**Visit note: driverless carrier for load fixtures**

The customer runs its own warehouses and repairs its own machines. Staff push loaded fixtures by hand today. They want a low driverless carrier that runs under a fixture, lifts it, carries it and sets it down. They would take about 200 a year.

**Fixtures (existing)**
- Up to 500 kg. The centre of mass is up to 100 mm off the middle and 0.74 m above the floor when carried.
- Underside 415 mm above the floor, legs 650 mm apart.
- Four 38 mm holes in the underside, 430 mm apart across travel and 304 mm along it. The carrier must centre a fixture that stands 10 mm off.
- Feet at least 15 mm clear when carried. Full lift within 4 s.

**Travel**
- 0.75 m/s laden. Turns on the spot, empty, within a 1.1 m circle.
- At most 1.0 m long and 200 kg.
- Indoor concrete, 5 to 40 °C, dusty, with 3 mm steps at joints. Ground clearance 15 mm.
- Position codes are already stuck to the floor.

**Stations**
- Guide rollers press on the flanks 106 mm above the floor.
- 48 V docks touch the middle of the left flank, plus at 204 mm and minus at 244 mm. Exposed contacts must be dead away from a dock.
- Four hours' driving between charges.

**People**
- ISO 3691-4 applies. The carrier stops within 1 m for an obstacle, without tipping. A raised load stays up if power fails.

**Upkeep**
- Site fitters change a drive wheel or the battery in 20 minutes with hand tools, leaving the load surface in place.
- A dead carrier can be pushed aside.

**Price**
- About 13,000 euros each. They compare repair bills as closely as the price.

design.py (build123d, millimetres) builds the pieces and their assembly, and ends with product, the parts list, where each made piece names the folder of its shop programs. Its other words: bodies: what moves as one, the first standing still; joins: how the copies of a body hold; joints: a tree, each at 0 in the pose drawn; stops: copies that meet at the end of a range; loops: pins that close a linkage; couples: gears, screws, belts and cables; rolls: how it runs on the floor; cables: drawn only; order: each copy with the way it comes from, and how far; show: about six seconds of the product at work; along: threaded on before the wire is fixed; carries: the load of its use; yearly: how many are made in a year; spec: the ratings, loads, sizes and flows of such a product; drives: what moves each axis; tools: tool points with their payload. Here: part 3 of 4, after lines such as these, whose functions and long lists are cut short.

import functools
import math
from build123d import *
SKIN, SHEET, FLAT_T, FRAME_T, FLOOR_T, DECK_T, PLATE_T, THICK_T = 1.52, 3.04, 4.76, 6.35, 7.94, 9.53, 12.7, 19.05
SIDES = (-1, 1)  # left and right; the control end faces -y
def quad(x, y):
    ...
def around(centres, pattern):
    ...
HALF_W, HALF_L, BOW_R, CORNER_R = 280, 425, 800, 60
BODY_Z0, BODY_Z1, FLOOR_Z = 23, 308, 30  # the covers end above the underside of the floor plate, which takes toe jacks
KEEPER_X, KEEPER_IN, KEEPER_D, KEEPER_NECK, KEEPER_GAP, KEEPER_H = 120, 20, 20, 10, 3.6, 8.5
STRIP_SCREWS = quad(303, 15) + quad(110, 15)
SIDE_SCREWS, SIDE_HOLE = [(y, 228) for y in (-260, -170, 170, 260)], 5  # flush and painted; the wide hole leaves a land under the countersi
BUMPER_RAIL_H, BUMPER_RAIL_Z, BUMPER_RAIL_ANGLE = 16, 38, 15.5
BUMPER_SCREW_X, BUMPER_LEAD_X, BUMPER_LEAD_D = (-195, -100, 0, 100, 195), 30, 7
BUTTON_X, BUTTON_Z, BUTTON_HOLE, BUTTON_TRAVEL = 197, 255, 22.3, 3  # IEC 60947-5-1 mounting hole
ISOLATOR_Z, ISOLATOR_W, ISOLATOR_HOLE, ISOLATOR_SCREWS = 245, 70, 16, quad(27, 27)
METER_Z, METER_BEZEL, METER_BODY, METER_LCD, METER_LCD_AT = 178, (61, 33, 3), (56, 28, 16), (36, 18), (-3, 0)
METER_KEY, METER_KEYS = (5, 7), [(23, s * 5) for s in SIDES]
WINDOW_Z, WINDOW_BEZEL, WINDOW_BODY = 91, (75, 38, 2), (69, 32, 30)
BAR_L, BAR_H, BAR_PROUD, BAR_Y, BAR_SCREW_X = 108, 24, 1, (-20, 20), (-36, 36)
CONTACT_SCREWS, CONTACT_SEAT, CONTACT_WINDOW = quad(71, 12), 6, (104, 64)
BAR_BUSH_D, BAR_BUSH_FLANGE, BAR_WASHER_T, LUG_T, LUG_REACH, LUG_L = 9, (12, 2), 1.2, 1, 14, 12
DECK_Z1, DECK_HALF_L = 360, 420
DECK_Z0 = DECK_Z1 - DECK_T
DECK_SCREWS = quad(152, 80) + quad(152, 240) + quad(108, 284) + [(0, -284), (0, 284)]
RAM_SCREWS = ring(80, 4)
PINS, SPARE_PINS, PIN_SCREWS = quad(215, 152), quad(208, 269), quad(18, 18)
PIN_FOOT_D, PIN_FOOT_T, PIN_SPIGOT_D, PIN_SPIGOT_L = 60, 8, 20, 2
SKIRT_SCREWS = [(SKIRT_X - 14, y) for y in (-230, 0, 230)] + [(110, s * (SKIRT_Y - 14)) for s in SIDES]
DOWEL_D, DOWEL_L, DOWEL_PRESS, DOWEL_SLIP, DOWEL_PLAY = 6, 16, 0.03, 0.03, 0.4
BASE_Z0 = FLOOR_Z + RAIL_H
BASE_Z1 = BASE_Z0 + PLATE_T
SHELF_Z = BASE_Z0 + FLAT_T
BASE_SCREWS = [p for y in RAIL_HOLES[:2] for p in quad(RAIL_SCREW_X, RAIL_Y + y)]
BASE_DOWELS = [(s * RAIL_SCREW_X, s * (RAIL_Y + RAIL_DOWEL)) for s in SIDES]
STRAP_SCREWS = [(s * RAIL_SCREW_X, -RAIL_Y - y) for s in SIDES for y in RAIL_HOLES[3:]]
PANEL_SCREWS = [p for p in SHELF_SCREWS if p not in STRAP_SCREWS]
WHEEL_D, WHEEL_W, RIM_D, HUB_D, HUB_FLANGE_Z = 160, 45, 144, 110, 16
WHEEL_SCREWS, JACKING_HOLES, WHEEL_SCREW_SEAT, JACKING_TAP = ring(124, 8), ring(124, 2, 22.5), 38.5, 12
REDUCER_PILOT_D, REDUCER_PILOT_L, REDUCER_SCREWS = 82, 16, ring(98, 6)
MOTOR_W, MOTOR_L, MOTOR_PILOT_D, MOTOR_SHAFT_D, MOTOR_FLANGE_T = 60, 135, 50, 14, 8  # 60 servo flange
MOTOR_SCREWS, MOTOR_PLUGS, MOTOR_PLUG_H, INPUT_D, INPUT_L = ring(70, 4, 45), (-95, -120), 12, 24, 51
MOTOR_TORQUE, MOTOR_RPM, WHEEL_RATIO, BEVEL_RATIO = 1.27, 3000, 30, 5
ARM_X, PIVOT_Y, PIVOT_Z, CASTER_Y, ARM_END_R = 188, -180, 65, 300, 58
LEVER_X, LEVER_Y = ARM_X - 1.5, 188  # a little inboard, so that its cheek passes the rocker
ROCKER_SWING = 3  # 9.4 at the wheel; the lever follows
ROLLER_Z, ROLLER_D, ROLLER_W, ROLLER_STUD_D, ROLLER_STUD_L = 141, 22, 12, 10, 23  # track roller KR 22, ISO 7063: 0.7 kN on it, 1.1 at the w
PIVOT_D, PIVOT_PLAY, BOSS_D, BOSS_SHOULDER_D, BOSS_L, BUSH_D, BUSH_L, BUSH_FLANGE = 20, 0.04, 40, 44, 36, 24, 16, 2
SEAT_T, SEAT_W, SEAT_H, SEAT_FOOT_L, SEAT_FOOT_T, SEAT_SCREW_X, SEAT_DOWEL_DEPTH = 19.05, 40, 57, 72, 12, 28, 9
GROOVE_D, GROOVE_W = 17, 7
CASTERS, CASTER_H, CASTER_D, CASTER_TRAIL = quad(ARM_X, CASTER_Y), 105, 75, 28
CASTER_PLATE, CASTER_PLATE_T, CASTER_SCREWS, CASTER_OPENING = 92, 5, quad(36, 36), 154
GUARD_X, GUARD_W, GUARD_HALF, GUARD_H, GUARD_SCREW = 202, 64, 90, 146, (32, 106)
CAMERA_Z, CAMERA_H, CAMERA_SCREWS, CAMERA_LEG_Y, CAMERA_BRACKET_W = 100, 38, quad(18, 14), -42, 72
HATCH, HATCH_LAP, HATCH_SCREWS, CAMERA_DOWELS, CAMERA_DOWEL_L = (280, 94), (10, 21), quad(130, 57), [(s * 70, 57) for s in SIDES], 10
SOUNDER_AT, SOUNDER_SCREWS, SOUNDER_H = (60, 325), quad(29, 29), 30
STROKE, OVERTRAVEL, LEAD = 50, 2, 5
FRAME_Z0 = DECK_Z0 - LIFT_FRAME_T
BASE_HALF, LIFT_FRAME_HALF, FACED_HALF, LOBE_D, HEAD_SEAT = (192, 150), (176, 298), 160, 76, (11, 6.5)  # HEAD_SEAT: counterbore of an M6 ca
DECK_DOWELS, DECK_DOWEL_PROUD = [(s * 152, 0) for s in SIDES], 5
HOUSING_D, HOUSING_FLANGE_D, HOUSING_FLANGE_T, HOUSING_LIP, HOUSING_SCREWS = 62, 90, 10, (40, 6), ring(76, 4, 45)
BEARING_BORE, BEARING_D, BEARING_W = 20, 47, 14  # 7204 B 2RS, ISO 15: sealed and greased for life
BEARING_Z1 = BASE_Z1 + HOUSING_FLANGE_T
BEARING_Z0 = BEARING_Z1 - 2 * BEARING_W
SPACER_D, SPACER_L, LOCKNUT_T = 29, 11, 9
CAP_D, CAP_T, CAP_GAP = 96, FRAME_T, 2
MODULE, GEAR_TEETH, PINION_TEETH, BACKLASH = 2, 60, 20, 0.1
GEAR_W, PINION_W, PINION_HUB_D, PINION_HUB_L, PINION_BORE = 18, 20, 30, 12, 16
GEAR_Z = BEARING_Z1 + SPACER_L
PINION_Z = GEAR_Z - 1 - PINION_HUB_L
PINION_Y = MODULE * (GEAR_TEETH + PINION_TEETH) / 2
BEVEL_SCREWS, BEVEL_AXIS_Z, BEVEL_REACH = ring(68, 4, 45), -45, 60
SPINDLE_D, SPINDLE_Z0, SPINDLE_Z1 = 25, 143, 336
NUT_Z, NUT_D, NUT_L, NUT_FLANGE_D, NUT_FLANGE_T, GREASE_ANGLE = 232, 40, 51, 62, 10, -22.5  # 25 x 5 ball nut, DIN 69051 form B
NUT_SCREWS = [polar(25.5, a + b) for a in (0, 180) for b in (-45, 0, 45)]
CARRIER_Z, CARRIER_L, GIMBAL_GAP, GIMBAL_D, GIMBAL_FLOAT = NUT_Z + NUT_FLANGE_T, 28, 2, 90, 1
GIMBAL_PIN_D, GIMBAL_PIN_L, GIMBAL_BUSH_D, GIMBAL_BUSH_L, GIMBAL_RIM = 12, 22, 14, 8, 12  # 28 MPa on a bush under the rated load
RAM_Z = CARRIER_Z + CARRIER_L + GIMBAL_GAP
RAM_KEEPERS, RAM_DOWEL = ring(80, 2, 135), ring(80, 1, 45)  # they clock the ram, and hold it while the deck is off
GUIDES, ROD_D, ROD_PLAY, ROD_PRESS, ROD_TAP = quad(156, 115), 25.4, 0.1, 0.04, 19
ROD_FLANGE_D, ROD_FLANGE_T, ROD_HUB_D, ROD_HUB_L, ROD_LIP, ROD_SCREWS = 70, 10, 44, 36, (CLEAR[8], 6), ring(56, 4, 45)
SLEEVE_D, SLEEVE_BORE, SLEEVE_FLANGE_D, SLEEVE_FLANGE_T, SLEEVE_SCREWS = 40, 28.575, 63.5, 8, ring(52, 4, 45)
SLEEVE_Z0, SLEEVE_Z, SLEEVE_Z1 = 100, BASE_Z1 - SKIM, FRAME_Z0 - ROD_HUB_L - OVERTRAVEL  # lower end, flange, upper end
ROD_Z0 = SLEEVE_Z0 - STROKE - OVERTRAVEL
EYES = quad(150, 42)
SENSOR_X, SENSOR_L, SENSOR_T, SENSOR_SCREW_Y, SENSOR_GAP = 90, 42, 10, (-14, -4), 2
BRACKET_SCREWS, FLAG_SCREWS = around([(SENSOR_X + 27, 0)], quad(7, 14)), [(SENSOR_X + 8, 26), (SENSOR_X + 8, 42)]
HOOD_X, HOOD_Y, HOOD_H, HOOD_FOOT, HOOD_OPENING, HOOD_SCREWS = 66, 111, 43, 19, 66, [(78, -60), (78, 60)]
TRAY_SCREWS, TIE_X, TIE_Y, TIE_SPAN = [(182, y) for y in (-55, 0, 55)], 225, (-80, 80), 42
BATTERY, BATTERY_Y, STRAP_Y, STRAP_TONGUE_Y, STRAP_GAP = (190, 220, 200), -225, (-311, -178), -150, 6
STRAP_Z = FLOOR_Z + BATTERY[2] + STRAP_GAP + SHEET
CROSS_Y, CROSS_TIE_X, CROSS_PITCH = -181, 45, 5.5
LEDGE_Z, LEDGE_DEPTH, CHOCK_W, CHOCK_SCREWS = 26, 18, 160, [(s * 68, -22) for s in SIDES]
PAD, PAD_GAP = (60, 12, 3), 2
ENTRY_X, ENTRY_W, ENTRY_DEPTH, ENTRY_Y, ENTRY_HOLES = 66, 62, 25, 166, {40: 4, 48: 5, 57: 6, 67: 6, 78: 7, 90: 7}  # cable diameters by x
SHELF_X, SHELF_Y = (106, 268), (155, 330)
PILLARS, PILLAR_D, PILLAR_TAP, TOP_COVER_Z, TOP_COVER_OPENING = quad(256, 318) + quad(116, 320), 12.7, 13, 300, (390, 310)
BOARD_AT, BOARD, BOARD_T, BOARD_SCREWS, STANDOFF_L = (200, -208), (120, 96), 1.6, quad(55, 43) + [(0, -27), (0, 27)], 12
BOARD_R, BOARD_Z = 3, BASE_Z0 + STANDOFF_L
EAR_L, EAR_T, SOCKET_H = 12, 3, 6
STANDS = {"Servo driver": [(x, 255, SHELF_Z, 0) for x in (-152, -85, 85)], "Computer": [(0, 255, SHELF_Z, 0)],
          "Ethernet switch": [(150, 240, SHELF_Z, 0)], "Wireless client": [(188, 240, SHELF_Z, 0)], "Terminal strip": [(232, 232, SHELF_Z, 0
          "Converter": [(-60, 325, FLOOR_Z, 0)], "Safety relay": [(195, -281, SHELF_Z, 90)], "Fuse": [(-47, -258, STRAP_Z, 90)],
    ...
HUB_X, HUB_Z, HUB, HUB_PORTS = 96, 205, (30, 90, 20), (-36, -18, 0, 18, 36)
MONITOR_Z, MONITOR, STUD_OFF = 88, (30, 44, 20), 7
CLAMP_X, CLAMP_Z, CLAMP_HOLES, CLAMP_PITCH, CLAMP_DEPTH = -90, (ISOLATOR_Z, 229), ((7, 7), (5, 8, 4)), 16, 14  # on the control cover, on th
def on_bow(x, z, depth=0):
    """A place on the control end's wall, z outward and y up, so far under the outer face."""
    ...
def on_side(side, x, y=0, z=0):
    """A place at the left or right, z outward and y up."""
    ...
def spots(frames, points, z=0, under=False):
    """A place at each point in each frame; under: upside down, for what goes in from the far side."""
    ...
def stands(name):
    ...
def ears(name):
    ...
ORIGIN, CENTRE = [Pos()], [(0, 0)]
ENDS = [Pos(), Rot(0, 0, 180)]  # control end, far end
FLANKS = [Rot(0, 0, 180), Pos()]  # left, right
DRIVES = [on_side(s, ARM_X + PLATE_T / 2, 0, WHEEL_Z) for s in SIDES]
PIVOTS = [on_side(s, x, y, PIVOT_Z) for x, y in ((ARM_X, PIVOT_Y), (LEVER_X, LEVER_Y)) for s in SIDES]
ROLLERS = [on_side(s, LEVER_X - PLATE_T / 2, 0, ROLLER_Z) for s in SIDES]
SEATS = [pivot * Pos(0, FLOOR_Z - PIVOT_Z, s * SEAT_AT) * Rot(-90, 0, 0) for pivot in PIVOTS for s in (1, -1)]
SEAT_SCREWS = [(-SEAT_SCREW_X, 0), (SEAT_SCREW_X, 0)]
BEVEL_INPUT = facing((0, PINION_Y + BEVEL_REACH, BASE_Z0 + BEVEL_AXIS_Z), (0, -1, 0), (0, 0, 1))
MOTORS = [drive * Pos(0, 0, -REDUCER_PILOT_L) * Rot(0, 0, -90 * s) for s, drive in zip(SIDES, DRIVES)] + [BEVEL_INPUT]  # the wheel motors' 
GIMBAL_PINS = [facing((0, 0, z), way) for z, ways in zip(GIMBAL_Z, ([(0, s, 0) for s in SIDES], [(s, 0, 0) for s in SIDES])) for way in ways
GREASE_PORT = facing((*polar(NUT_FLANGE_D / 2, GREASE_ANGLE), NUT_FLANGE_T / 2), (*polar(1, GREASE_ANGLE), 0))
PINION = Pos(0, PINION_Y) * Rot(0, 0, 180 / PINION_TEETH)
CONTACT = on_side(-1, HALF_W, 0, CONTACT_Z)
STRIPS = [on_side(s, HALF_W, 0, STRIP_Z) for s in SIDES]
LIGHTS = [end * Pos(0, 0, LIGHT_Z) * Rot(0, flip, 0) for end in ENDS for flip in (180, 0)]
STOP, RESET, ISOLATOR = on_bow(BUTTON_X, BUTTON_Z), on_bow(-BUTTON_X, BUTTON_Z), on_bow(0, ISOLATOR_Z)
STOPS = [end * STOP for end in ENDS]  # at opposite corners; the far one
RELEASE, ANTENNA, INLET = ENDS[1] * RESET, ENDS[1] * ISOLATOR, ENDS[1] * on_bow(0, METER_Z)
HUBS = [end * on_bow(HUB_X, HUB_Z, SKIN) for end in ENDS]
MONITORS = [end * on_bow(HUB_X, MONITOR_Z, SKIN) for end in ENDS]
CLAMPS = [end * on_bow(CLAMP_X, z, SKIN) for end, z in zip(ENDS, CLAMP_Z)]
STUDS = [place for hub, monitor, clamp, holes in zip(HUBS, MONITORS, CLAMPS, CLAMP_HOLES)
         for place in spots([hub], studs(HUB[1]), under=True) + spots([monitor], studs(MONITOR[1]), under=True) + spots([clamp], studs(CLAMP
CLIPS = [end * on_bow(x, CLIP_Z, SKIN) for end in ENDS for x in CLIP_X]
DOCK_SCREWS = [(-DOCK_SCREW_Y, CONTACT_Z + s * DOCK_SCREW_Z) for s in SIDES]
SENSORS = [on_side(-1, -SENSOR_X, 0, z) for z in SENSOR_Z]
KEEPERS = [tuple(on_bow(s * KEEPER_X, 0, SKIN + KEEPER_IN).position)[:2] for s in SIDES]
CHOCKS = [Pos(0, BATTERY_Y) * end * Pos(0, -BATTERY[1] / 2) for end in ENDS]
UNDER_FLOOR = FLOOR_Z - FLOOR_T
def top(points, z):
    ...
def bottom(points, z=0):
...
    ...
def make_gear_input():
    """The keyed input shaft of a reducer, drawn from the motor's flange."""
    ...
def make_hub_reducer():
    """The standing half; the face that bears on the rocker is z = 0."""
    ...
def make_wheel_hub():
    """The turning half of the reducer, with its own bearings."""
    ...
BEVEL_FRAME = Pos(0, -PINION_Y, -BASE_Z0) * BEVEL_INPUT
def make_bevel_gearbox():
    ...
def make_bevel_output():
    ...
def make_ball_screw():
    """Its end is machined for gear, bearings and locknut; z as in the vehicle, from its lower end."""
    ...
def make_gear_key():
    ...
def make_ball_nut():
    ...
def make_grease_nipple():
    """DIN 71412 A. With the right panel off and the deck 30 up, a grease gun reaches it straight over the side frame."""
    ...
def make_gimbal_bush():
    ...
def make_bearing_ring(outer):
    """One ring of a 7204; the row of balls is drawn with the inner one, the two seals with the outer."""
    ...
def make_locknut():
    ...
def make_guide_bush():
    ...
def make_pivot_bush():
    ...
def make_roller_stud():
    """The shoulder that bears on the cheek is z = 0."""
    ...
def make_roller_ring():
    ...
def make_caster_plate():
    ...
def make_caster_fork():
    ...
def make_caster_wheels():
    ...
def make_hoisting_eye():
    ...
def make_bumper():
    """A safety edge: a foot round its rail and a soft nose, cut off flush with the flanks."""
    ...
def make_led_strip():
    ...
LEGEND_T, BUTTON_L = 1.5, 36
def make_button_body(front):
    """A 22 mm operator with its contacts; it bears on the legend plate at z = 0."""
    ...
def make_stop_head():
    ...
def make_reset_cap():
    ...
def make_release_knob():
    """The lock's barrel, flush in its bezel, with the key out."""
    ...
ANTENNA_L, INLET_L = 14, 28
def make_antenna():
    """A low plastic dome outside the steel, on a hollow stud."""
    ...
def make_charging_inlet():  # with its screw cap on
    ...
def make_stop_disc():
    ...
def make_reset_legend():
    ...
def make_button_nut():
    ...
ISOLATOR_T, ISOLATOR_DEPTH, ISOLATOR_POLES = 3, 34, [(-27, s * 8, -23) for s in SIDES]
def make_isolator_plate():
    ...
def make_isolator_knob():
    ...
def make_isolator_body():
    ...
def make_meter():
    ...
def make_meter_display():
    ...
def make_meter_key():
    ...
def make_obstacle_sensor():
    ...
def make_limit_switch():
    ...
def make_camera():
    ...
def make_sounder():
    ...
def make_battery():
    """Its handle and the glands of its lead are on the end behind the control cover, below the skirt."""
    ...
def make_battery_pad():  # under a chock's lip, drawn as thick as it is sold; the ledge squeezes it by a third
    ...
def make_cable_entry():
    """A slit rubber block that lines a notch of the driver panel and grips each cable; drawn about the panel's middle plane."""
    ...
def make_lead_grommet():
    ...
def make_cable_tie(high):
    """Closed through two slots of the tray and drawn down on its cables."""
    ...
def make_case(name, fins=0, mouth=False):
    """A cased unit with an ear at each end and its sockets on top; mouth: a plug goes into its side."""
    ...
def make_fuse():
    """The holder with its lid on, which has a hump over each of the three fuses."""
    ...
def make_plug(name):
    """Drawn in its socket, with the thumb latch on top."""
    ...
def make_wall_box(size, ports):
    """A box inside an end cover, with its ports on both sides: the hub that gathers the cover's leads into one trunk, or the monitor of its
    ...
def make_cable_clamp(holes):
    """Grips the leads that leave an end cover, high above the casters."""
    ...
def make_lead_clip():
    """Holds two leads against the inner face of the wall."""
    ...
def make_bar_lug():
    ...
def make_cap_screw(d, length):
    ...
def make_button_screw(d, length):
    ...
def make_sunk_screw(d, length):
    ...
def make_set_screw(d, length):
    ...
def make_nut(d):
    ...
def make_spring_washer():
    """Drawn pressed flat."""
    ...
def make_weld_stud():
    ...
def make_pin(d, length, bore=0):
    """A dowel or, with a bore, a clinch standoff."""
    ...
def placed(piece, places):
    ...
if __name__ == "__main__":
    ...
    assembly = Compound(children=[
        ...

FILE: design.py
        *placed(make_rocker_arm(), [on_side(1, s * ARM_X - PLATE_T / 2, PIVOT_Y, PIVOT_Z) for s in SIDES]),  # Rocker arm
        *placed(make_caster_lever(), [on_side(1, s * LEVER_X - PLATE_T / 2, LEVER_Y, PIVOT_Z) for s in SIDES]),  # Caster lever
        *placed(make_lever_cheek(), [on_side(1, s * (LEVER_X - PLATE_T) - PLATE_T / 2, 0, ROLLER_Z) for s in SIDES]),  # Lever cheek
        *placed(make_roller_stud(), ROLLERS),  # Roller stud

        *placed(make_roller_ring(), ROLLERS),  # Roller ring
        *placed(make_nut(ROLLER_STUD_D), spots(ROLLERS, CENTRE, -PLATE_T, under=True)),  # Roller nut
        *placed(make_pivot_boss(), PIVOTS),  # Pivot boss
        *placed(make_pivot_bush(), [pivot * Rot(flip, 0, 0) * Pos(0, 0, BOSS_L / 2) for pivot in PIVOTS for flip in (0, 180)]),  # Pivot bush
        *placed(make_pivot_pin(), PIVOTS),  # Pivot pin
        *placed(make_pivot_seat(), SEATS),  # Pivot seat
        *placed(make_set_screw(6, 12), spots(SEATS, CENTRE, PIVOT_Z - FLOOR_Z + GROOVE_D / 2 + 12)),  # Pivot set screw
        *placed(make_cap_screw(8, 20), spots(SEATS, SEAT_SCREWS, SEAT_FOOT_T)),  # Seat screw
        *placed(make_caster_pad(), top(CASTERS, CASTER_H)),  # Caster pad
        *placed(make_caster_plate(), top(CASTERS, CASTER_H)),  # Caster plate
        *placed(make_caster_fork(), top(CASTERS, CASTER_H)),  # Caster fork
        *placed(make_caster_wheels(), [on_side(1, x, y + CASTER_TRAIL, CASTER_D / 2) for x, y in CASTERS]),  # Caster wheels
        *placed(make_cap_screw(8, 16), bottom(around(CASTERS, CASTER_SCREWS), CASTER_H - CASTER_PLATE_T)),  # Caster screw
        *placed(make_hub_reducer(), DRIVES),  # Hub reducer
        *placed(make_gear_input(), MOTORS[:2]),  # Sun shaft
        *placed(make_wheel_hub(), DRIVES),  # Wheel hub
        *placed(make_cap_screw(6, 20), spots(DRIVES, REDUCER_SCREWS, -PLATE_T, under=True)),  # Reducer screw
        *placed(make_motor(), MOTORS),  # Motor
        *placed(make_motor_rotor(), MOTORS),  # Motor rotor
        *placed(make_cap_screw(5, 16), spots(MOTORS, MOTOR_SCREWS, -MOTOR_FLANGE_T, under=True)),  # Motor screw
        *placed(make_wheel_rim(), spots(DRIVES, CENTRE, HUB_FLANGE_Z)),  # Wheel rim
        *placed(make_tyre(), spots(DRIVES, CENTRE, HUB_FLANGE_Z)),  # Tyre
        *placed(make_cap_screw(5, 45), spots(DRIVES, WHEEL_SCREWS, HUB_FLANGE_Z + WHEEL_SCREW_SEAT)),  # Wheel screw
        *placed(make_wheel_guard(), spots(FLANKS, [(GUARD_X, 0)], FLOOR_Z)),  # Wheel guard
        *placed(make_cap_screw(5, 8), top(quad(GUARD_X + GUARD_SCREW[0], GUARD_SCREW[1]), FLOOR_Z + SKIN)),  # Guard screw
        *placed(make_pin(DOWEL_D, CAMERA_DOWEL_L), bottom(CAMERA_DOWELS, UNDER_FLOOR - SHEET + CAMERA_DOWEL_L)),  # Camera dowel
        Pos(0, 0, UNDER_FLOOR) * make_camera_bracket(),  # Camera bracket-1
        *placed(make_sunk_screw(4, 10), bottom(HATCH_SCREWS, UNDER_FLOOR - SHEET)),  # Hatch screw
        Pos(0, 0, CAMERA_Z) * make_camera(),  # Camera-1
        *placed(make_button_screw(4, 8), top(CAMERA_SCREWS, CAMERA_Z + CAMERA_H + SHEET)),  # Camera screw
        *placed(make_cap_screw(5, 10), top(BRACKET_SCREWS, BASE_Z1 + SHEET) + bottom(FLAG_SCREWS, FRAME_Z0 - SHEET)),  # Bracket screw
        Pos(*SOUNDER_AT, FLOOR_Z) * make_sounder(),  # Sounder-1
        *placed(make_cap_screw(4, 10), top(around([SOUNDER_AT], SOUNDER_SCREWS), FLOOR_Z + EAR_T)),  # Sounder screw
        Pos(0, 0, BASE_Z0) * make_lift_base(),  # Lift base-1
        *placed(make_pin(DOWEL_D, DOWEL_L), top(BASE_DOWELS, BASE_Z0 - FRAME_T)),  # Base dowel
        *placed(make_cap_screw(6, 20), top(BASE_SCREWS, BASE_Z1)),  # Base screw
        Pos(0, 0, BASE_Z1) * make_bearing_housing(),  # Bearing housing-1
        *placed(make_bearing_ring(outer=True), [Pos(0, 0, BEARING_Z0 + k * BEARING_W) for k in range(2)]),  # Bearing outer ring
        *placed(make_bearing_ring(outer=False), [Pos(0, 0, BEARING_Z0 + k * BEARING_W) for k in range(2)]),  # Bearing inner ring
        Pos(0, 0, BEARING_Z1) * make_bearing_cap(),  # Bearing cap-1
        *placed(make_button_screw(6, 25), top(HOUSING_SCREWS, BEARING_Z1 + CAP_T)),  # Housing screw
        Pos(0, 0, SPINDLE_Z0) * make_ball_screw(),  # Ball screw-1
        Pos(0, 0, NUT_Z) * make_ball_nut(),  # Ball nut-1
        Pos(0, 0, GEAR_Z + GEAR_W / 2) * make_gear_key(),  # Gear key-1
        Pos(0, 0, GEAR_Z) * make_spindle_gear(),  # Spindle gear-1
        *placed(make_spindle_spacer(), [Pos(0, 0, BEARING_Z1), Pos(0, 0, BEARING_Z0 - SPACER_L)]),  # Spindle spacer
        Pos(0, 0, BEARING_Z0 - SPACER_L - LOCKNUT_T) * make_locknut(),  # Locknut-1
        Pos(0, 0, NUT_Z) * GREASE_PORT * make_grease_nipple(),  # Grease nipple-1
        Pos(0, 0, CARRIER_Z) * make_nut_carrier(),  # Nut carrier-1
        Pos(0, 0, GIMBAL_RING_Z) * make_gimbal_ring(),  # Gimbal ring-1
        *placed(make_gimbal_bush(), spots(GIMBAL_PINS, CENTRE, GIMBAL_D / 2 - GIMBAL_PIN_L)),  # Gimbal bush
        *placed(make_pin(GIMBAL_PIN_D, GIMBAL_PIN_L), spots(GIMBAL_PINS, CENTRE, GIMBAL_D / 2, under=True)),  # Gimbal pin
        Pos(0, 0, RAM_Z) * make_ram(),  # Ram-1
        *placed(make_pin(DOWEL_D, DOWEL_L), top(RAM_DOWEL, FRAME_Z0 - DOWEL_L / 2)),  # Ram dowel
        *placed(make_cap_screw(6, 20), bottom(NUT_SCREWS, NUT_Z)),  # Nut screw
        Pos(0, PINION_Y, BASE_Z0) * make_bevel_gearbox(),  # Bevel gearbox-1
        BEVEL_INPUT * make_gear_input(),  # Bevel input-1
        PINION * Pos(0, 0, BASE_Z0) * make_bevel_output(),  # Bevel output-1
        *placed(make_cap_screw(5, 20), top(around([(0, PINION_Y)], BEVEL_SCREWS), BASE_Z1)),  # Gearbox screw
        PINION * Pos(0, 0, PINION_Z) * make_pinion(),  # Pinion-1
        PINION * Pos(0, 0, PINION_Z) * PINION_SET_SCREW * Pos(0, 0, (PINION_BORE - PINION_HUB_D) / 2 + 8) * make_set_screw(5, 8),  # Pinion set screw-1
        *placed(make_gear_hood(), spots(FLANKS, CENTRE, BASE_Z1)),  # Gear hood
        *placed(make_button_screw(5, 10), spots(FLANKS, HOOD_SCREWS, BASE_Z1 + SKIN)),  # Hood screw
        *placed(make_guide_sleeve(), top(GUIDES, SLEEVE_Z)),  # Guide sleeve
        *placed(make_guide_bush(), top(GUIDES, SLEEVE_Z0) + bottom(GUIDES, SLEEVE_Z1)),  # Guide bush
        *placed(make_cap_screw(6, 20), top(around(GUIDES, SLEEVE_SCREWS), SLEEVE_Z + SLEEVE_FLANGE_T)),  # Sleeve screw
        *placed(make_guide_rod(), top(GUIDES, ROD_Z0)),  # Guide rod
        *placed(make_stop_washer(), top(GUIDES, ROD_Z0 - FLAT_T)),  # Stop washer
        *placed(make_cap_screw(8, 20), bottom(GUIDES, ROD_Z0 - FLAT_T)),  # Stop screw
        *placed(make_rod_flange(), top(GUIDES, FRAME_Z0)),  # Rod flange
        *placed(make_sunk_screw(8, 20), top(GUIDES, FRAME_Z0)),  # Flange screw
        *placed(make_hoisting_eye(), top(EYES, BASE_Z1)),  # Hoisting eye
        Pos(SENSOR_X, 0, BASE_Z1) * make_sensor_bracket(),  # Sensor bracket-1
        *placed(make_limit_switch(), SENSORS),  # Limit switch
        *placed(make_cap_screw(3, 14), spots(SENSORS, [(-y, 0) for y in SENSOR_SCREW_Y], SENSOR_T)),  # Switch screw
        Pos(0, 0, FRAME_Z0) * make_lift_frame(),  # Lift frame-1
        Pos(FLAG_X, 0, FRAME_Z0) * make_sensor_flag(),  # Sensor flag-1
        *placed(make_cap_screw(6, 20), top(around(GUIDES, ROD_SCREWS), DECK_Z0 - HEAD_SEAT[1])),  # Rod screw
        *placed(make_cap_screw(6, 25), top(RAM_KEEPERS, DECK_Z0 - HEAD_SEAT[1])),  # Frame screw
        *placed(make_pin(DOWEL_D, DOWEL_L), top(DECK_DOWELS, DECK_Z0 + DECK_DOWEL_PROUD - DOWEL_L)),  # Deck dowel
        Pos(0, 0, DECK_Z0) * make_deck(),  # Deck-1
        *placed(make_sunk_screw(6, 20), top(DECK_SCREWS, DECK_Z1)),  # Deck screw
        *placed(make_sunk_screw(6, 40), top(RAM_SCREWS, DECK_Z1)),  # Ram screw
        *placed(make_pin_foot(), top(PINS, DECK_Z1)),  # Pin foot
        *placed(make_locating_pin(), top(PINS, DECK_Z1 + PIN_FOOT_T)),  # Locating pin
        *placed(make_sunk_screw(8, 20), bottom(PINS, DECK_Z1)),  # Pin screw
        *placed(make_cap_screw(5, 16), bottom(around(PINS, PIN_SCREWS), DECK_Z0)),  # Pin foot screw
        *placed(make_skirt(), spots(FLANKS, CENTRE, DECK_Z0)),  # Skirt
        *placed(make_button_screw(4, 6), spots(FLANKS, SKIRT_SCREWS, DECK_Z0 - SKIN, under=True)),  # Skirt screw
        Pos(0, BATTERY_Y, FLOOR_Z) * make_battery(),  # Battery-1
        Pos(0, 0, SHELF_Z) * make_battery_strap(),  # Battery strap-1
        *placed(make_battery_pad(), spots(CHOCKS, [(0, LEDGE_DEPTH - 2 - PAD[1] / 2)], FLOOR_Z + LEDGE_Z + PAD_GAP)),  # Battery pad
        *placed(make_cap_screw(6, 16), top(STRAP_SCREWS, SHELF_Z + SHEET)),  # Strap screw
        *placed(make_battery_chock(), spots(CHOCKS, CENTRE, FLOOR_Z)),  # Battery chock
        *placed(make_cap_screw(6, 10), spots(CHOCKS, CHOCK_SCREWS, FLOOR_Z + SHEET)),  # Chock screw
        Pos(0, 0, BASE_Z0) * make_power_panel(),  # Power panel-1
        Pos(0, 0, BASE_Z0) * make_signal_panel(),  # Signal panel-1
        Pos(0, 0, BASE_Z0) * make_driver_panel(),  # Driver panel-1
        *placed(make_cap_screw(6, 12), top(PANEL_SCREWS, SHELF_Z)),  # Panel screw
        *placed(make_cable_entry(), [Pos(s * ENTRY_X, SHELF_Y[0], BASE_Z0 + FLAT_T / 2) * Rot(0, 90 - 90 * s, 0) for s in SIDES]),  # Cable entry
        *placed(make_case("Servo driver"), stands("Servo driver")),  # Servo driver
        *placed(make_case("Computer", fins=6), stands("Computer")),  # Computer
        *placed(make_case("Ethernet switch"), stands("Ethernet switch")),  # Ethernet switch
        *placed(make_case("Wireless client"), stands("Wireless client")),  # Wireless client
        *placed(make_case("Terminal strip"), stands("Terminal strip")),  # Terminal strip
        *placed(make_case("Converter", fins=4), stands("Converter")),  # Converter
        *placed(make_case("Safety relay"), stands("Safety relay")),  # Safety relay
        *placed(make_case("Speed monitor"), stands("Speed monitor")),  # Speed monitor
        *placed(make_fuse(), stands("Fuse")),  # Fuse
        *placed(make_case("Sense fuse"), stands("Sense fuse")),  # Sense fuse
        *placed(make_case("Bus block"), stands("Bus block")),  # Bus block
        *placed(make_case("Contactor"), stands("Contactor")),  # Contactor
        *placed(make_case("Inertial unit"), stands("Inertial unit")),  # Inertial unit
        *placed(make_case("Precharge unit"), stands("Precharge unit")),  # Precharge unit
        *placed(make_case("Brake chopper"), stands("Brake chopper")),  # Brake chopper
        *placed(make_case("Backup pack"), stands("Backup pack")),  # Backup pack
        *placed(make_case("Power socket", mouth=True), stands("Power socket")),  # Power socket
        *placed(make_plug("Power socket"), stands("Power socket")),  # Power plug
        *placed(make_case("Cover socket", mouth=True), stands("Cover socket")),  # Cover socket
        *placed(make_plug("Cover socket"), stands("Cover socket")),  # Cover plug
        *placed(make_cap_screw(4, 8), [p for name in STANDS for p in spots(stands(name), ears(name), EAR_T)]),  # Unit screw
        Pos(*BOARD_AT, BOARD_Z) * make_io_board(),  # IO board-1
        *placed(make_pin(4.2, STANDOFF_L, bore=3), top(around([BOARD_AT], BOARD_SCREWS), BASE_Z0)),  # Board standoff
        *placed(make_button_screw(3, 6), top(around([BOARD_AT], BOARD_SCREWS), BOARD_Z + BOARD_T)),  # Board screw
        *placed(make_cable_tray(), spots(FLANKS, CENTRE, BASE_Z1)),  # Cable tray
        *placed(make_button_screw(5, 10), spots(FLANKS, TRAY_SCREWS, BASE_Z1 + SKIN)),  # Tray screw
        *placed(make_cable_tie(13.4), spots(FLANKS[:1], [(TIE_X, y) for y in TIE_Y], BASE_Z1)),  # Power tie
        *placed(make_cable_tie(12.4), spots(FLANKS[1:], [(TIE_X, y) for y in TIE_Y], BASE_Z1)),  # Signal tie
        *placed(make_cable_tie(7.2), [Pos(s * CROSS_TIE_X, CROSS_Y, STRAP_Z - SHEET) * Rot(0, 0, 90) for s in SIDES]),  # Cross tie
        *placed(make_cover_pillar(), top(PILLARS, SHELF_Z)),  # Cover pillar
        *placed(make_button_screw(5, 12), bottom(PILLARS, BASE_Z0) + top(PILLARS, TOP_COVER_Z + SKIN)),  # Pillar screw
        *placed(make_top_cover(), spots(FLANKS, CENTRE, TOP_COVER_Z)),  # Top cover
        on_side(-1, HALF_W, 0, BODY_Z0) * make_left_panel(),  # Left panel-1
        on_side(1, HALF_W, 0, BODY_Z0) * make_right_panel(),  # Right panel-1
        *placed(make_sunk_screw(3, 8), spots([on_side(s, HALF_W) for s in SIDES], SIDE_SCREWS)),  # Side screw
        *placed(make_button_screw(5, 8), spots([on_side(-1, HALF_W)], DOCK_SCREWS)),  # Dock screw
        *placed(make_rub_strip(), STRIPS),  # Rub strip
        *placed(make_sunk_screw(5, 12), spots(STRIPS, STRIP_SCREWS, FLAT_T)),  # Strip screw
        CONTACT * make_contact_block(),  # Contact block-1
        *placed(make_contact_bar(), spots([CONTACT], [(0, y) for y in BAR_Y], BAR_Z)),  # Contact bar
        *placed(make_sunk_screw(5, BAR_SCREW_L), spots([CONTACT], BAR_SCREWS, BAR_Z + FLAT_T)),  # Bar screw
        *placed(make_bar_bush(), spots([CONTACT], BAR_SCREWS)),  # Bar bush
        *placed(make_bar_lug(), [CONTACT * lug for lug in LUGS]),  # Bar lug
        *placed(make_spring_washer(), [CONTACT * washer for washer in BAR_WASHERS]),  # Bar washer
        *placed(make_nut(5), [CONTACT * washer * Pos(0, 0, BAR_WASHER_T) for washer in BAR_WASHERS]),  # Bar nut
        *placed(make_cap_screw(5, 14), spots([CONTACT], CONTACT_SCREWS, CONTACT_SEAT)),  # Contact screw
        Pos(0, 0, BODY_Z0) * make_control_cover(),  # Control cover-1
        ENDS[1] * Pos(0, 0, BODY_Z0) * make_far_cover(),  # Far cover-1
        *placed(make_cover_cap(), spots(ENDS, CENTRE, BODY_Z1 - SKIN)),  # Cover cap
        *placed(make_cover_foot(), spots(ENDS, CENTRE, FLOOR_Z)),  # Cover foot
        *placed(make_cover_keeper(), spots(ENDS, KEEPERS, FLOOR_Z)),  # Cover keeper
        *placed(make_cap_screw(5, 16), spots(ENDS, KEEPERS, FLOOR_Z + KEEPER_H)),  # Keeper screw
        *placed(make_bumper_rail(), spots(ENDS, CENTRE, BUMPER_RAIL_Z)),  # Bumper rail
        *placed(make_button_screw(3, 5), [end * on_bow(x, BUMPER_RAIL_Z, SKIN) * Rot(180, 0, 0) for end in ENDS for x in BUMPER_SCREW_X]),  # Bumper screw
        *placed(make_bumper(), spots(ENDS, CENTRE, BODY_Z0)),  # Bumper
        *placed(make_lead_grommet(), [end * on_bow(BUMPER_LEAD_X, BUMPER_RAIL_Z, SKIN) for end in ENDS]),  # Lead grommet
        *placed(make_light_lens(), LIGHTS),  # Light lens
        *placed(make_led_strip(), LIGHTS),  # LED strip
        *placed(make_obstacle_sensor(), [end * on_bow(0, WINDOW_Z) for end in ENDS]),  # Obstacle sensor
        on_bow(0, METER_Z) * make_meter(),  # Meter-1
        on_bow(0, METER_Z) * make_meter_display(),  # Meter display-1
        *placed(make_meter_key(), spots([on_bow(0, METER_Z)], METER_KEYS)),  # Meter key
        ISOLATOR * make_isolator_body(),  # Isolator body-1
        ISOLATOR * make_isolator_plate(),  # Isolator plate-1
        ISOLATOR * make_isolator_knob(),  # Isolator knob-1
        *placed(make_button_screw(4, 14), spots([ISOLATOR], ISOLATOR_SCREWS, ISOLATOR_T)),  # Isolator screw
        *placed(make_stop_disc(), STOPS),  # Stop disc
        *placed(make_button_body(14), spots(STOPS, CENTRE, LEGEND_T)),  # Stop button
        *placed(make_stop_head(), spots(STOPS, CENTRE, LEGEND_T)),  # Stop head
        RESET * make_reset_legend(),  # Reset legend-1
        RESET * Pos(0, 0, LEGEND_T) * make_button_body(10),  # Reset button-1
        RESET * Pos(0, 0, LEGEND_T) * make_reset_cap(),  # Reset cap-1
        RELEASE * make_reset_legend(),  # Release legend-1
        RELEASE * Pos(0, 0, LEGEND_T) * make_button_body(10),  # Release switch-1
        RELEASE * Pos(0, 0, LEGEND_T) * make_release_knob(),  # Release knob-1
        ANTENNA * make_antenna(),  # Antenna-1
        INLET * make_charging_inlet(),  # Charging inlet-1
        *placed(make_button_nut(), spots([STOP, RESET, STOPS[1], RELEASE, ANTENNA, INLET], CENTRE, -SKIN - 0.14, under=True)),  # Button nut
        *placed(make_weld_stud(), STUDS),  # Hub stud
        *placed(make_wall_box(HUB, HUB_PORTS), HUBS),  # Cover hub
        *placed(make_wall_box(MONITOR, [0]), MONITORS),  # Edge monitor
        CLAMPS[0] * make_cable_clamp(CLAMP_HOLES[0]),  # Isolator clamp-1
        CLAMPS[1] * make_cable_clamp(CLAMP_HOLES[1]),  # Trunk clamp-1
        *placed(make_nut(4), spots(STUDS, CENTRE, EAR_T)),  # Hub nut
        *placed(make_lead_clip(), CLIPS),  # Lead clip
    ])


# ================================================================ the product
GREY, DECK_GREY, BLACK, FRAME_PAINT = "#8a8b8d paint", "#a2a6ac paint", "#17171a paint", "#3a3d42 paint"
WHEEL_TORQUE = round(MOTOR_TORQUE * WHEEL_RATIO * 0.9)
LIFT_RATIO = BEVEL_RATIO * GEAR_TEETH / PINION_TEETH
LIFT_CURRENT = 0.52  # share of the motor's rated current that its driver is limited to: twice the load, and what the stops bear
LIFT_FORCE = round(2 * math.pi * LIFT_CURRENT * MOTOR_TORQUE * LIFT_RATIO * 0.8 * 1000 / LEAD, -2)
PAYLOAD = 500  # kg
MOTOR = "servo motor 48 V 400 W 3000 rpm, 60 flange, with 24 V spring brake 0.65 N m and 2500-line safety encoder"
REDUCER = "planetary hub reducer 30:1, 80 N m peak, 5 kN radial, sealed"
BEVEL = "spiral bevel gearbox 5:1, size 65, for 60 flange"
BALL_SCREW = "ball screw 25 x 5 with flanged nut, wipers and M6 grease port, end machined"
BEARING = "angular contact ball bearing 7204 B 2RS, 20 x 47 x 14, sealed both sides, greased for life"
ROLLER = "stud-type track roller KR 22 PP, sealed, M10 x 1"
CASTER = "twin-wheel swivel castor 75 mm, polyurethane, 250 kg"
METER = "battery meter 48 V with LCD, snap-in"
STOP_BUTTON = "emergency stop button 22 mm, twist release, 3 NC contacts 24 V 3 A"
RESET_BUTTON = "push button 22 mm, green, 1 NO contact 24 V"
RELEASE_SWITCH = "key switch 22 mm, spring return (hold to run), key free only when off, 2 NC and 1 NO contact 24 V 3 A"
POWER_PLUG = "keyed, latching connector, touch-proof: two poles 75 A and four signal pins"

COVER_PLUG = "keyed, latching modular connector: 32 signal pins 3 A, two poles 16 A and one coaxial contact"
TIE = "cable tie, nylon band 4.8 x 160"
HANDLE = "rotary handle with front plate 70 mm for isolator switch"


def made(name, material, finish):
    return {name: {"folder": name.lower().replace(" ", "_"), "material": material, "finish": finish}}


def bought(name, what, finish, grams, material="steel", threads=()):
    return {name: {"bought": what, "finish": finish, "material": material, "grams": grams, **({"threads": list(threads)} if threads else {})}}


def standard(name, what, finish="blackened steel"):
    return {name: {"bought": what, "finish": finish}}


def thread(places, d, depth, male=False, pitch=None):
    pitch = pitch or {4: 0.7, 5: 0.8, 6: 1, 8: 1.25}[d]
    return [{"male": male, "d": d, "pitch": pitch, "from": tuple(p.position), "to": tuple((p * Pos(0, 0, -depth)).position)} for p in places]


def copies(name, *numbers):
    """Copies by name: all up to a count, or those from a first to a last number."""
    first, last = numbers if len(numbers) == 2 else (1, *numbers)
    return [f"{name}-{k}" for k in range(first, last + 1)]


def share(name, each, k):
    """The k-th set of so many copies."""
    return copies(name, each * (k - 1) + 1, each * k)


def put(names, way, travel=60):
    return {"put": names if isinstance(names, list) else [names], "from": [round(v, 4) for v in way], "travel": travel}


def group(name, first, *steps):
    return {"group": name, "steps": [{"put": first if isinstance(first, list) else [first]}, *steps]}


def out(place, sign=1):
    """The way that a place's z points."""
    return tuple(sign * Plane(place).z_dir)


ABOVE, BELOW = (0, 0, 1), (0, 0, -1)
NAMES = ("left", "right")
CASTER_NAMES = ("front left", "front right", "rear left", "rear right")
CASTER_CARRIERS = ("left rocker", "right rocker", "left lever", "right lever")
UNIT_COPIES = [f"{name}-{k + 1}" for name in STANDS for k in range(len(STANDS[name]))]

pieces = {
    **made("Floor plate", "structural steel S355", FRAME_PAINT), **made("Frame rail", "structural steel S355", FRAME_PAINT),
    **made("Side frame", "mild steel S235", FRAME_PAINT),
    **made("Rocker arm", "structural steel S690", FRAME_PAINT), **made("Caster lever", "structural steel S690", FRAME_PAINT),
    **made("Lever cheek", "structural steel S690", FRAME_PAINT), **made("Nut carrier", "aluminium 6061-T6", "aluminium"), **made("Gimbal ring", "steel C45", "blackened steel"),
    **made("Caster pad", "mild steel S235", FRAME_PAINT), **made("Pivot boss", "mild steel S235", FRAME_PAINT),
    **made("Pivot pin", "steel C45", "steel"), **made("Pivot seat", "mild steel S235", "blackened steel"),
    **made("Wheel rim", "mild steel S235", "blackened steel"), **made("Tyre", "TPU", "#d9601c plastic"),
    **made("Wheel guard", "galvanised steel DX51D", "zinc steel"), **made("Camera bracket", "galvanised steel DX51D", "zinc steel"),
    **made("Lift base", "structural steel S355", "zinc steel"), **made("Lift frame", "structural steel S355", "blackened steel"),
    **made("Bearing housing", "steel C45", "blackened steel"), **made("Bearing cap", "mild steel S235", "zinc steel"),
    **made("Spindle spacer", "steel C45", "blackened steel"), **made("Spindle gear", "alloy steel 42CrMo4", "steel"), **made("Pinion", "alloy steel 42CrMo4", "steel"),
    **made("Ram", "aluminium 6061-T6", "aluminium"), **made("Guide rod", "hardened shaft steel", "steel"), **made("Stop washer", "mild steel S235", "zinc steel"),
    **made("Sensor bracket", "galvanised steel DX51D", "zinc steel"), **made("Sensor flag", "galvanised steel DX51D", "zinc steel"),
    **made("Deck", "aluminium 6061-T6", DECK_GREY), **made("Pin foot", "free-cutting steel 11SMnPb30", "zinc steel"), **made("Locating pin", "steel C45", "blackened steel"),
    **made("Skirt", "steel DC01", BLACK), **made("Left panel", "steel DC01", GREY), **made("Right panel", "steel DC01", GREY),
    **made("Control cover", "steel DC01", GREY), **made("Far cover", "steel DC01", GREY), **made("Cover cap", "steel DC01", GREY), **made("Cover foot", "steel DC01", GREY),
    **made("Bumper rail", "galvanised steel DX51D", "zinc steel"), **made("Light lens", "acrylic", "#5a50ff plastic"), **made("Rub strip", "stainless steel 304", "#625e58 steel"),
    **made("Contact block", "phenolic laminate", "#25a050 plastic"), **made("Contact bar", "copper", "copper"),
    **made("Top cover", "galvanised steel DX51D", "zinc steel"), **made("Cover pillar", "aluminium 6061-T6", "aluminium"),
    **made("Guide sleeve", "structural steel S355", "blackened steel"), **made("Rod flange", "steel C45", "blackened steel"),
    **made("Bar bush", "brass C360", "brass"), **made("Cover keeper", "free-cutting steel 11SMnPb30", "zinc steel"),
    **made("Battery chock", "galvanised steel DX51D", "zinc steel"),
    **made("Power panel", "aluminium 5052-H32", "aluminium"), **made("Signal panel", "aluminium 5052-H32", "aluminium"),
    **made("Driver panel", "aluminium 5052-H32", "aluminium"), **made("Cable tray", "galvanised steel DX51D", "zinc steel"),
    **made("Battery strap", "galvanised steel DX51D", "zinc steel"), **made("Gear hood", "galvanised steel DX51D", "zinc steel"), **made("IO board", "FR4", "green plastic"),
    **bought("Motor", MOTOR, "black paint", 1500, "aluminium"), **bought("Motor rotor", MOTOR, "steel", 400),
    **bought("Hub reducer", REDUCER, "blackened steel", 1400, threads=thread(bottom(REDUCER_SCREWS), 6, 8) + thread(bottom(MOTOR_SCREWS, -REDUCER_PILOT_L), 5, 12)),
    **bought("Sun shaft", REDUCER, "steel", 150), **bought("Wheel hub", REDUCER, "blackened steel", 2200, threads=thread(top(WHEEL_SCREWS, HUB_FLANGE_Z), 5, 7.5)),
    **bought("Bevel gearbox", BEVEL, "aluminium", 1700, "aluminium", thread(top(BEVEL_SCREWS, 0), 5, 10) + thread(spots([BEVEL_FRAME], MOTOR_SCREWS, under=True), 5, 12)),
    **bought("Bevel input", BEVEL, "steel", 150), **bought("Bevel output", BEVEL, "steel", 250),
    **bought("Ball screw", BALL_SCREW, "steel", 620, threads=thread(bottom(CENTRE), BEARING_BORE, 14, male=True, pitch=1)),
    **bought("Ball nut", BALL_SCREW, "steel", 390, threads=thread([GREASE_PORT], 6, 8)),
    **bought("Grease nipple", "grease nipple DIN 71412 A, M6", "zinc steel", 3, threads=thread(top(CENTRE, 0), 6, 5.5, male=True)),
    **bought("Gimbal bush", "wrapped plain bush 12 x 14 x 8, PTFE-lined, ISO 3547", "bronze", 3, "bronze"),
    **bought("Roller stud", ROLLER, "steel", 28, threads=thread(bottom(CENTRE, -ROLLER_STUD_L), ROLLER_STUD_D, 12, male=True, pitch=1)), **bought("Roller ring", ROLLER, "steel", 17),
    **bought("Bearing outer ring", BEARING, "steel", 55), **bought("Bearing inner ring", BEARING, "steel", 55),
    **bought("Locknut", "self-locking shaft nut KMK 4, M20 x 1", "steel", 30, threads=thread(bottom(CENTRE), BEARING_BORE, LOCKNUT_T, pitch=1)),
    **bought("Gear key", "parallel key DIN 6885 A 6 x 6 x 16", "steel", 4),
    **bought("Guide bush", "graphite-plugged bronze bush 25.4 x 31.75 x 31.75, self-lubricating", "bronze", 70, "bronze"),
    **bought("Pivot bush", "flanged bronze bush 20 x 24 x 18, oil-impregnated", "bronze", 24, "bronze"),
    **bought("Caster plate", CASTER, "zinc steel", 480), **bought("Caster fork", CASTER, "zinc steel", 420), **bought("Caster wheels", CASTER, "#d9601c plastic", 520, "polyurethane"),
    **bought("Hoisting eye", "eye bolt DIN 580 M8", "zinc steel", 55, threads=thread(top(CENTRE, 0), 8, 13, male=True)),
    **bought("Bumper", "safety edge 30 x 22, EPDM, with 8k2 contact strip 24 V, cut to length", "#1c1c20 rubber", 330, "rubber EPDM"),
    **bought("LED strip", "side-lit LED strip, blue, 24 V 1 W, self-adhesive", "white plastic", 5, "silicone"),
    **bought("Obstacle sensor", "safety obstacle sensor, time-of-flight, PL d, range 2 m, eight field sets chosen by three input pairs, two OSSD outputs and a warning output, 24 V 2 W, snap-in", "#101014 plastic", 90, "ABS"),
    **bought("Meter", METER, "#101014 plastic", 22, "ABS"), **bought("Meter display", METER, "#e6eaea plastic", 3, "PC"), **bought("Meter key", METER, "#606268 plastic", 0.1, "ABS"),
    **bought("Isolator body", "isolator switch 48 V DC 63 A", "black plastic", 170, "PA6", thread(top(ISOLATOR_SCREWS, -SKIN - 0.6), 4, 9.8)),
    **bought("Isolator plate", HANDLE, "#5a2226 plastic", 20, "PA6"), **bought("Isolator knob", HANDLE, "#b8142e plastic", 30, "PA6"),
    **bought("Stop button", STOP_BUTTON, "#e8a818 plastic", 40, "PA6", thread(top(CENTRE, 0), 22, 16, male=True, pitch=1)),
    **bought("Stop head", STOP_BUTTON, "#c4142e plastic", 12, "PA6"), **bought("Stop disc", "yellow backing disc 60 mm", "#ecc828 plastic", 5, "ABS"),
    **bought("Reset button", RESET_BUTTON, "chrome", 40, "zinc", thread(top(CENTRE, 0), 22, 16, male=True, pitch=1)),
    **bought("Reset cap", RESET_BUTTON, "#14643c plastic", 2, "PA6"), **bought("Reset legend", "legend plate for 22 mm button", "#d4cc5a plastic", 3, "ABS"),
    **bought("Release switch", RELEASE_SWITCH, "chrome", 45, "zinc", thread(top(CENTRE, 0), 22, 16, male=True, pitch=1)),
    **bought("Release knob", RELEASE_SWITCH, "black plastic", 5, "PA6"), **bought("Release legend", "legend plate for 22 mm button", "#d4cc5a plastic", 3, "ABS"),
    **bought("Antenna", "low-profile Wi-Fi antenna 2.4 and 5 GHz, M22 stud", "black plastic", 45, "ASA", thread(top(CENTRE, 0), 22, ANTENNA_L, male=True, pitch=1)),
    **bought("Charging inlet", "two-pole panel socket 60 V 16 A, touch-proof, with cap and two NC pilot contacts 24 V that the plug opens", "black plastic", 25, "PA6", thread(top(CENTRE, 0), 22, 14, male=True, pitch=1)),
    **bought("Cover hub", "passive distribution box 60 V 3 A, nine keyed sockets and a trunk lead in a gland", "black plastic", 85, "PA6"),
    **bought("Edge monitor", "safety edge evaluator for one 8k2 strip, PL d, two OSSD outputs, 24 V 1 W", "#ecc828 plastic", 35, "PA6"),
    **bought("Isolator clamp", "split cable clamp with strain relief, for two 7 mm leads", "black plastic", 9, "PA6"),
    **bought("Trunk clamp", "split cable clamp with strain relief, for leads of 5, 8 and 4 mm", "black plastic", 13, "PA6"),
    **bought("Hub stud", "weld stud ISO 13918 M4 x 10", "steel", 1, threads=thread(top(CENTRE, 10), 4, 9, male=True)),
    **bought("Lead clip", "self-adhesive cable clip for two 4 mm leads", "black plastic", 1, "PA6"),
    **bought("Bar lug", "right-angle ring lug 6 mm2, M5, tinned", "zinc steel", 4, "copper"), **bought("Bar washer", "conical spring washer DIN 6796, 5", "steel", 0.7),
    **bought("Button nut", "panel nut M22 x 1", "black plastic", 2, "PA6", thread(bottom(CENTRE), 22, 4, pitch=1)),
    **bought("Limit switch", "inductive proximity sensor, flat, PNP, 24 V, 4 mm", "#e8a818 plastic", 20, "PBT"),
    **bought("Camera", "code-reading camera with ring light, 24 V 4 W", "black paint", 180, "aluminium", thread(top(CAMERA_SCREWS, CAMERA_H), 4, 8)),
    **bought("Sounder", "sounder 24 V 3 W", "black plastic", 120, "ABS"),
    **bought("Battery", "LiFePO4 battery pack 48 V 30 Ah, 60 A, with protection board, precharge, thermistor and CAN, handle and plug lead", "#24488c paint", 14000),
    **bought("Servo driver", "servo driver 48 V, 12 A rated, 36 A peak, CANopen, with 24 V logic supply, two-channel STO, stop-ramp input, encoder output, brake output and brake release input", "black paint", 380, "aluminium"),
    **bought("Computer", "fanless industrial computer 24 V 15 W with CAN and one powered Ethernet port", "aluminium", 750, "aluminium"),
    **bought("Ethernet switch", "Ethernet switch 24 V 2 W", "#2c4c80 paint", 170), **bought("Wireless client", "Wi-Fi client 24 V 4 W with antenna socket", "#d8d8d8 paint", 190),
    **bought("Terminal strip", "two-pole terminal strip 24 V 10 A, fused", "grey plastic", 140, "PA6"),
    **bought("Converter", "DC-DC converter 48 V to 24 V 5 A 120 W", "aluminium", 290, "aluminium"),
    **bought("Safety relay", "configurable safety relay 24 V, PL e, 24 inputs, eight safe outputs 2 A with off-delays (SS1), contactor monitoring, CAN", "#ecc828 plastic", 320, "PA6"),
    **bought("Speed monitor", "safe motion module for the safety relay, 24 V 3 W, PL e: two encoder inputs, speed, direction, ramp and standstill monitoring, six field-select outputs", "#ecc828 plastic", 160, "PA6"),
    **bought("Fuse", "covered five-way fuse holder 58 V with plus and minus bars and MIDI bolt-down fuses of 60, 40 and 15 A", "black plastic", 260, "PA6"),
    **bought("Sense fuse", "fuse holder with mini blade fuse 58 V 1 A", "black plastic", 15, "PA6"),
    **bought("Bus block", "two-pole distribution block 48 V 100 A, covered, with a 58 V fuse in each branch", "grey plastic", 160, "PA6"),
    **bought("Contactor", "DC contactor 48 V 100 A with two NC mirror contacts, coil 24 V 3 W", "black plastic", 190, "PA6"),
    **bought("Precharge unit", "precharge module 60 V: relay, coil 24 V, and resistor 47 ohm 25 W", "aluminium", 50, "aluminium"),
    **bought("Brake chopper", "shunt regulator, opens at 60 V, with braking resistor 3 ohm 100 W, 1200 W peak", "aluminium", 160, "aluminium"),
    **bought("Backup pack", "NiMH buffer module 24 V 0.8 Ah with its charger and fuse", "#2c4c80 plastic", 320, "ABS"),
    **bought("Power socket", POWER_PLUG, "grey plastic", 45, "PC"), **bought("Power plug", POWER_PLUG, "grey plastic", 40, "PC"),
    **bought("Cover socket", COVER_PLUG, "black plastic", 70, "PA6"), **bought("Cover plug", COVER_PLUG, "black plastic", 55, "PA6"),
    **bought("Inertial unit", "inertial sensor unit 5 V 0.3 W", "#c0281e paint", 40, "aluminium"),
    **bought("Battery pad", "self-adhesive EPDM foam strip 12 x 3 with a PE slide film", "black foam", 0.4, "foam"),
    **bought("Cable entry", "slit cable entry with six strain-relieving grommets", "black rubber", 24, "rubber EPDM"),
    **bought("Lead grommet", "grommet 4 x 7", "black rubber", 1, "rubber EPDM"),
    **bought("Power tie", TIE, "black plastic", 1, "PA6"), **bought("Signal tie", TIE, "black plastic", 1, "PA6"), **bought("Cross tie", TIE, "black plastic", 1, "PA6"),
    **standard("Pivot set screw", "ISO4026 M6x12"), **standard("Seat screw", "ISO4762 M8x20"), **standard("Caster screw", "ISO4762 M8x16"),
    **standard("Reducer screw", "ISO4762 M6x20"), **standard("Motor screw", "ISO4762 M5x16"), **standard("Wheel screw", "ISO4762 M5x45"),
    **standard("Guard screw", "ISO4762 M5x8"), **standard("Camera screw", "ISO7380 M4x8"), **standard("Bracket screw", "ISO4762 M5x10"),
    **standard("Sounder screw", "ISO4762 M4x10"), **standard("Base dowel", "ISO2338 6x16", "steel"), **standard("Base screw", "ISO4762 M6x20"),
    **standard("Housing screw", "ISO7380 M6x25"), **standard("Nut screw", "ISO4762 M6x20"), **standard("Gearbox screw", "ISO4762 M5x20"),
    **standard("Pinion set screw", "ISO4026 M5x8"), **standard("Sleeve screw", "ISO4762 M6x20"), **standard("Stop screw", "ISO4762 M8x20"),
    **standard("Frame screw", "ISO4762 M6x25"), **standard("Switch screw", "ISO4762 M3x14"), **standard("Rod screw", "ISO4762 M6x20"),
    **standard("Deck screw", "ISO10642 M6x20"), **standard("Ram screw", "ISO10642 M6x40"), **standard("Pin screw", "ISO10642 M8x20"),
    **standard("Pin foot screw", "ISO4762 M5x16"), **standard("Skirt screw", "ISO7380 M4x6"), **standard("Strap screw", "ISO4762 M6x16"),
    **standard("Panel screw", "ISO4762 M6x12"), **standard("Unit screw", "ISO4762 M4x8"), **standard("Board standoff", "STANDOFF M3x12", "zinc steel"),
    **standard("Board screw", "ISO7380 M3x6"), **standard("Tray screw", "ISO7380 M5x10"), **standard("Pillar screw", "ISO7380 M5x12"),
    **standard("Side screw", "ISO10642 M3x8", GREY), **standard("Chock screw", "ISO4762 M6x10"), **standard("Strip screw", "ISO10642 M5x12", "#625e58 steel"),
    **standard("Bar screw", "ISO10642 M5x25", "brass"), **standard("Bar nut", "ISO4032 M5", "brass"), **standard("Contact screw", "ISO4762 M5x14"),
    **standard("Keeper screw", "ISO4762 M5x16"), **standard("Bumper screw", "ISO7380 M3x5"), **standard("Isolator screw", "ISO7380 M4x14"),
    **standard("Hood screw", "ISO7380 M5x10"), **standard("Dock screw", "ISO7380 M5x8"), **standard("Hub nut", "ISO4032 M4", "zinc steel"),
    **standard("Floor dowel", "ISO2338 6x16", "steel"), **standard("Ram dowel", "ISO2338 6x16", "steel"), **standard("Deck dowel", "ISO2338 6x16", "steel"),
    **standard("Flange screw", "ISO10642 M8x20"), **standard("Hatch screw", "ISO10642 M4x10"), **standard("Camera dowel", "ISO2338 6x10", "steel"),
    **standard("Gimbal pin", "ISO2338 12x22", "steel"), **standard("Roller nut", "ISO4032 M10x1", "zinc steel"),
}

bodies = {"chassis": ["Floor plate-1"]}
for k, side in enumerate(NAMES, 1):
    bodies[f"{side} rocker"] = [f"{name}-{k}" for name in ("Rocker arm", "Pivot boss", "Caster pad", "Caster plate", "Hub reducer", "Motor")]
    bodies[f"{side} rocker"] += share("Pivot bush", 2, k) + share("Caster screw", 4, k) + share("Reducer screw", 6, k) + share("Motor screw", 4, k)
    bodies[f"{side} wheel"] = [f"Wheel hub-{k}", f"Wheel rim-{k}", f"Tyre-{k}", *share("Wheel screw", 8, k)]
    bodies[f"{side} rotor"] = [f"Motor rotor-{k}", f"Sun shaft-{k}"]
    bodies[f"{side} lever"] = [f"{name}-{k}" for name in ("Caster lever", "Lever cheek", "Roller stud", "Roller nut")] + [f"{name}-{k + 2}" for name in ("Pivot boss", "Caster pad", "Caster plate")]
    bodies[f"{side} lever"] += share("Pivot bush", 2, k + 2) + share("Caster screw", 4, k + 2)
    bodies[f"{side} roller"] = [f"Roller ring-{k}"]
for k, corner in enumerate(CASTER_NAMES, 1):
    bodies[f"{corner} fork"], bodies[f"{corner} caster"] = [f"Caster fork-{k}"], [f"Caster wheels-{k}"]
bodies["deck"] = ["Deck-1", "Lift frame-1", "Ram-1", "Ball nut-1", "Sensor flag-1", *copies("Bracket screw", 5, 6), *copies("Nut screw", 6), *copies("Skirt", 2),
                  *copies("Skirt screw", 10), *copies("Deck screw", 14), *copies("Pin foot screw", 16), *copies("Rod screw", 16), *copies("Frame screw", 2), *copies("Deck dowel", 2), "Ram dowel-1"]
bodies["deck"] += ["Nut carrier-1", "Gimbal ring-1", "Grease nipple-1"]
for name in ("Gimbal pin", "Gimbal bush", "Guide rod", "Stop washer", "Stop screw", "Rod flange", "Flange screw", "Ram screw", "Pin foot", "Locating pin", "Pin screw"):
    bodies["deck"] += copies(name, 4)
bodies["spindle"] = ["Ball screw-1", "Gear key-1", "Spindle gear-1", "Locknut-1", *copies("Spindle spacer", 2), *copies("Bearing inner ring", 2)]
bodies["pinion"] = ["Bevel output-1", "Pinion-1", "Pinion set screw-1"]
bodies["lift rotor"] = ["Motor rotor-3", "Bevel input-1"]
bodies.update({"isolator": ["Isolator knob-1"], "stop": ["Stop head-1"], "far stop": ["Stop head-2"], "reset": ["Reset cap-1"], "release": ["Release knob-1"]})

# MIG fillets on chassis, rockers and levers; TIG stitches on the end covers, whose studs are welded by capacitor discharge.
joins = [[name, "Floor plate-1", "weld"] for name in copies("Frame rail", 4) + copies("Side frame", 2)]
ARMS = copies("Rocker arm", 2) + copies("Caster lever", 2)
COVERS = ["Control cover-1", "Far cover-1"]
for k, arm in enumerate(ARMS, 1):
    joins += [[f"Pivot boss-{k}", arm, "weld"], *[[bush, f"Pivot boss-{k}", "press"] for bush in share("Pivot bush", 2, k)]]
joins += [[pad, arm, "weld"] for pad, arm in zip(copies("Caster pad", 4), ARMS)] + [[cheek, arm, "weld"] for cheek, arm in zip(copies("Lever cheek", 2), ARMS[2:])]
for k, cover in enumerate(COVERS, 1):
    joins += [[f"Cover cap-{k}", cover, "weld"], [f"Cover foot-{k}", cover, "weld"], [f"Obstacle sensor-{k}", cover, "snap"]]
    joins += [[f"Bumper-{k}", f"Bumper rail-{k}", "glue"], [f"Bumper-{k}", cover, "glue"], [f"Lead grommet-{k}", cover, "press"]]
    joins += [[lens, cover, "glue"] for lens in share("Light lens", 2, k)]
    joins += [[f"Power tie-{k}", "Cable tray-1", "linked"], [f"Signal tie-{k}", "Cable tray-2", "linked"]]  # each a closed ring through its slots
    joins += [[f"Tyre-{k}", f"Wheel rim-{k}", "overmould"], [f"Base dowel-{k}", "Lift base-1", "press"], [f"Deck dowel-{k}", "Lift frame-1", "press"]]
    joins += [[stud, cover, "weld"] for stud in share("Hub stud", 6, k)] + [[clip, cover, "glue"] for clip in share("Lead clip", 2, k)]
    joins += [[f"{name} plug-{k}", f"{name} socket-{k}", "snap"] for name in ("Power", "Cover")]
    joins += [[f"Battery pad-{k}", f"Battery chock-{k}", "glue"], [f"Cross tie-{k}", "Battery strap-1", "linked"]]
for k in range(1, 5):
    joins += [[f"Guide rod-{k}", f"Rod flange-{k}", "press"], *[[f"Guide bush-{k + end}", f"Guide sleeve-{k}", "press"] for end in (0, 4)]]
    joins += [[f"Gimbal pin-{k}", "Gimbal ring-1", "press"], [f"Gimbal bush-{k}", "Nut carrier-1" if k < 3 else "Ram-1", "press"]]
joins += [[f"LED strip-{k}", f"Light lens-{k}", "glue"] for k in range(1, 5)] + [[name, "Signal panel-1", "press"] for name in copies("Board standoff", 6)]
joins += [["Meter-1", "Control cover-1", "snap"], ["Ram dowel-1", "Ram-1", "press"], *[[dowel, "Floor plate-1", "press"] for dowel in copies("Floor dowel", 8) + copies("Camera dowel", 2)]]


def joint(name, on, moves, place, axis=None, kind="hinge", **more):
    return {"name": name, "type": kind, "on": on, "moves": moves, "at": tuple(place.position), "axis": axis or out(place), **more}


ACROSS = (-1, 0, 0)
joints = [{"name": "lift", "type": "slide", "on": "chassis", "moves": "deck", "at": (0, 0, FRAME_Z0), "axis": ABOVE, "range": [-OVERTRAVEL, STROKE + OVERTRAVEL]},
          joint("spindle", "chassis", "spindle", Pos(0, 0, BEARING_Z0 + BEARING_W)), joint("pinion", "chassis", "pinion", Pos(0, PINION_Y, BASE_Z0)),
          joint("lift rotor", "chassis", "lift rotor", BEVEL_INPUT)]
stops = [{"joint": "lift", "at": -OVERTRAVEL, "between": ["Rod flange-1", "Guide sleeve-1"]}, {"joint": "lift", "at": STROKE + OVERTRAVEL, "between": ["Stop washer-1", "Guide sleeve-1"]}]
loops = [{"between": [f"{side} rocker", f"{side} roller"], "type": "slot", "at": (s * ARM_X, 0, ROLLER_Z), "axis": ACROSS, "along": (0, 1, 0)} for s, side in zip(SIDES, NAMES)]
couples = [{"follows": "spindle", "drive": "lift", "ratio": -360 / LEAD, "between": ["Ball screw-1", "Ball nut-1"], "unit": True},
           {"follows": "pinion", "drive": "spindle", "ratio": -GEAR_TEETH / PINION_TEETH, "between": ["Pinion-1", "Spindle gear-1"]},
           {"follows": "lift rotor", "drive": "pinion", "ratio": BEVEL_RATIO, "between": ["Bevel input-1", "Bevel output-1"], "unit": True}]
drives = [{"joint": "lift", "by": ["Motor-3", "Motor rotor-3"], "rated": LIFT_FORCE, "peak": LIFT_FORCE, "speed": round(MOTOR_RPM / 60 / LIFT_RATIO * LEAD), "brake": True}]
for k, side in enumerate(NAMES, 1):
    joints += [joint(f"{side} rocker", "chassis", f"{side} rocker", PIVOTS[k - 1], ACROSS, range=[-ROCKER_SWING, ROCKER_SWING], holds_by="load"),
               joint(f"{side} wheel", f"{side} rocker", f"{side} wheel", DRIVES[k - 1], (1, 0, 0)), joint(f"{side} rotor", f"{side} rocker", f"{side} rotor", MOTORS[k - 1], (1, 0, 0))]
    joints += [joint(f"{side} lever", "chassis", f"{side} lever", PIVOTS[k + 1], ACROSS), joint(f"{side} roller", f"{side} lever", f"{side} roller", ROLLERS[k - 1])]
    stops += [{"joint": f"{side} rocker", "at": s * ROCKER_SWING, "between": [f"Rocker arm-{k}", "Floor plate-1"]} for s in SIDES]
    couples += [{"follows": f"{side} rotor", "drive": f"{side} wheel", "ratio": -WHEEL_RATIO, "between": [f"Sun shaft-{k}", f"Wheel hub-{k}"], "unit": True}]
    drives += [{"joint": f"{side} wheel", "by": [f"Motor-{k}", f"Motor rotor-{k}"], "rated": WHEEL_TORQUE, "peak": 80, "speed": 6 * MOTOR_RPM / WHEEL_RATIO, "brake": True}]
joints += [joint("isolator", "chassis", "isolator", ISOLATOR, range=[0, 90], holds_by=["Isolator knob-1", "Isolator plate-1"]),
           joint("release", "chassis", "release", RELEASE, range=[0, 45], holds_by=["Release knob-1", "Release switch-1"])]
for name, place, pair in (("stop", STOP, ["Stop head-1", "Stop button-1"]), ("far stop", STOPS[1], ["Stop head-2", "Stop button-2"]), ("reset", RESET, ["Reset cap-1", "Reset button-1"])):
    joints += [joint(name, "chassis", name, place, kind="slide", range=[-BUTTON_TRAVEL, 0], holds_by=pair)]
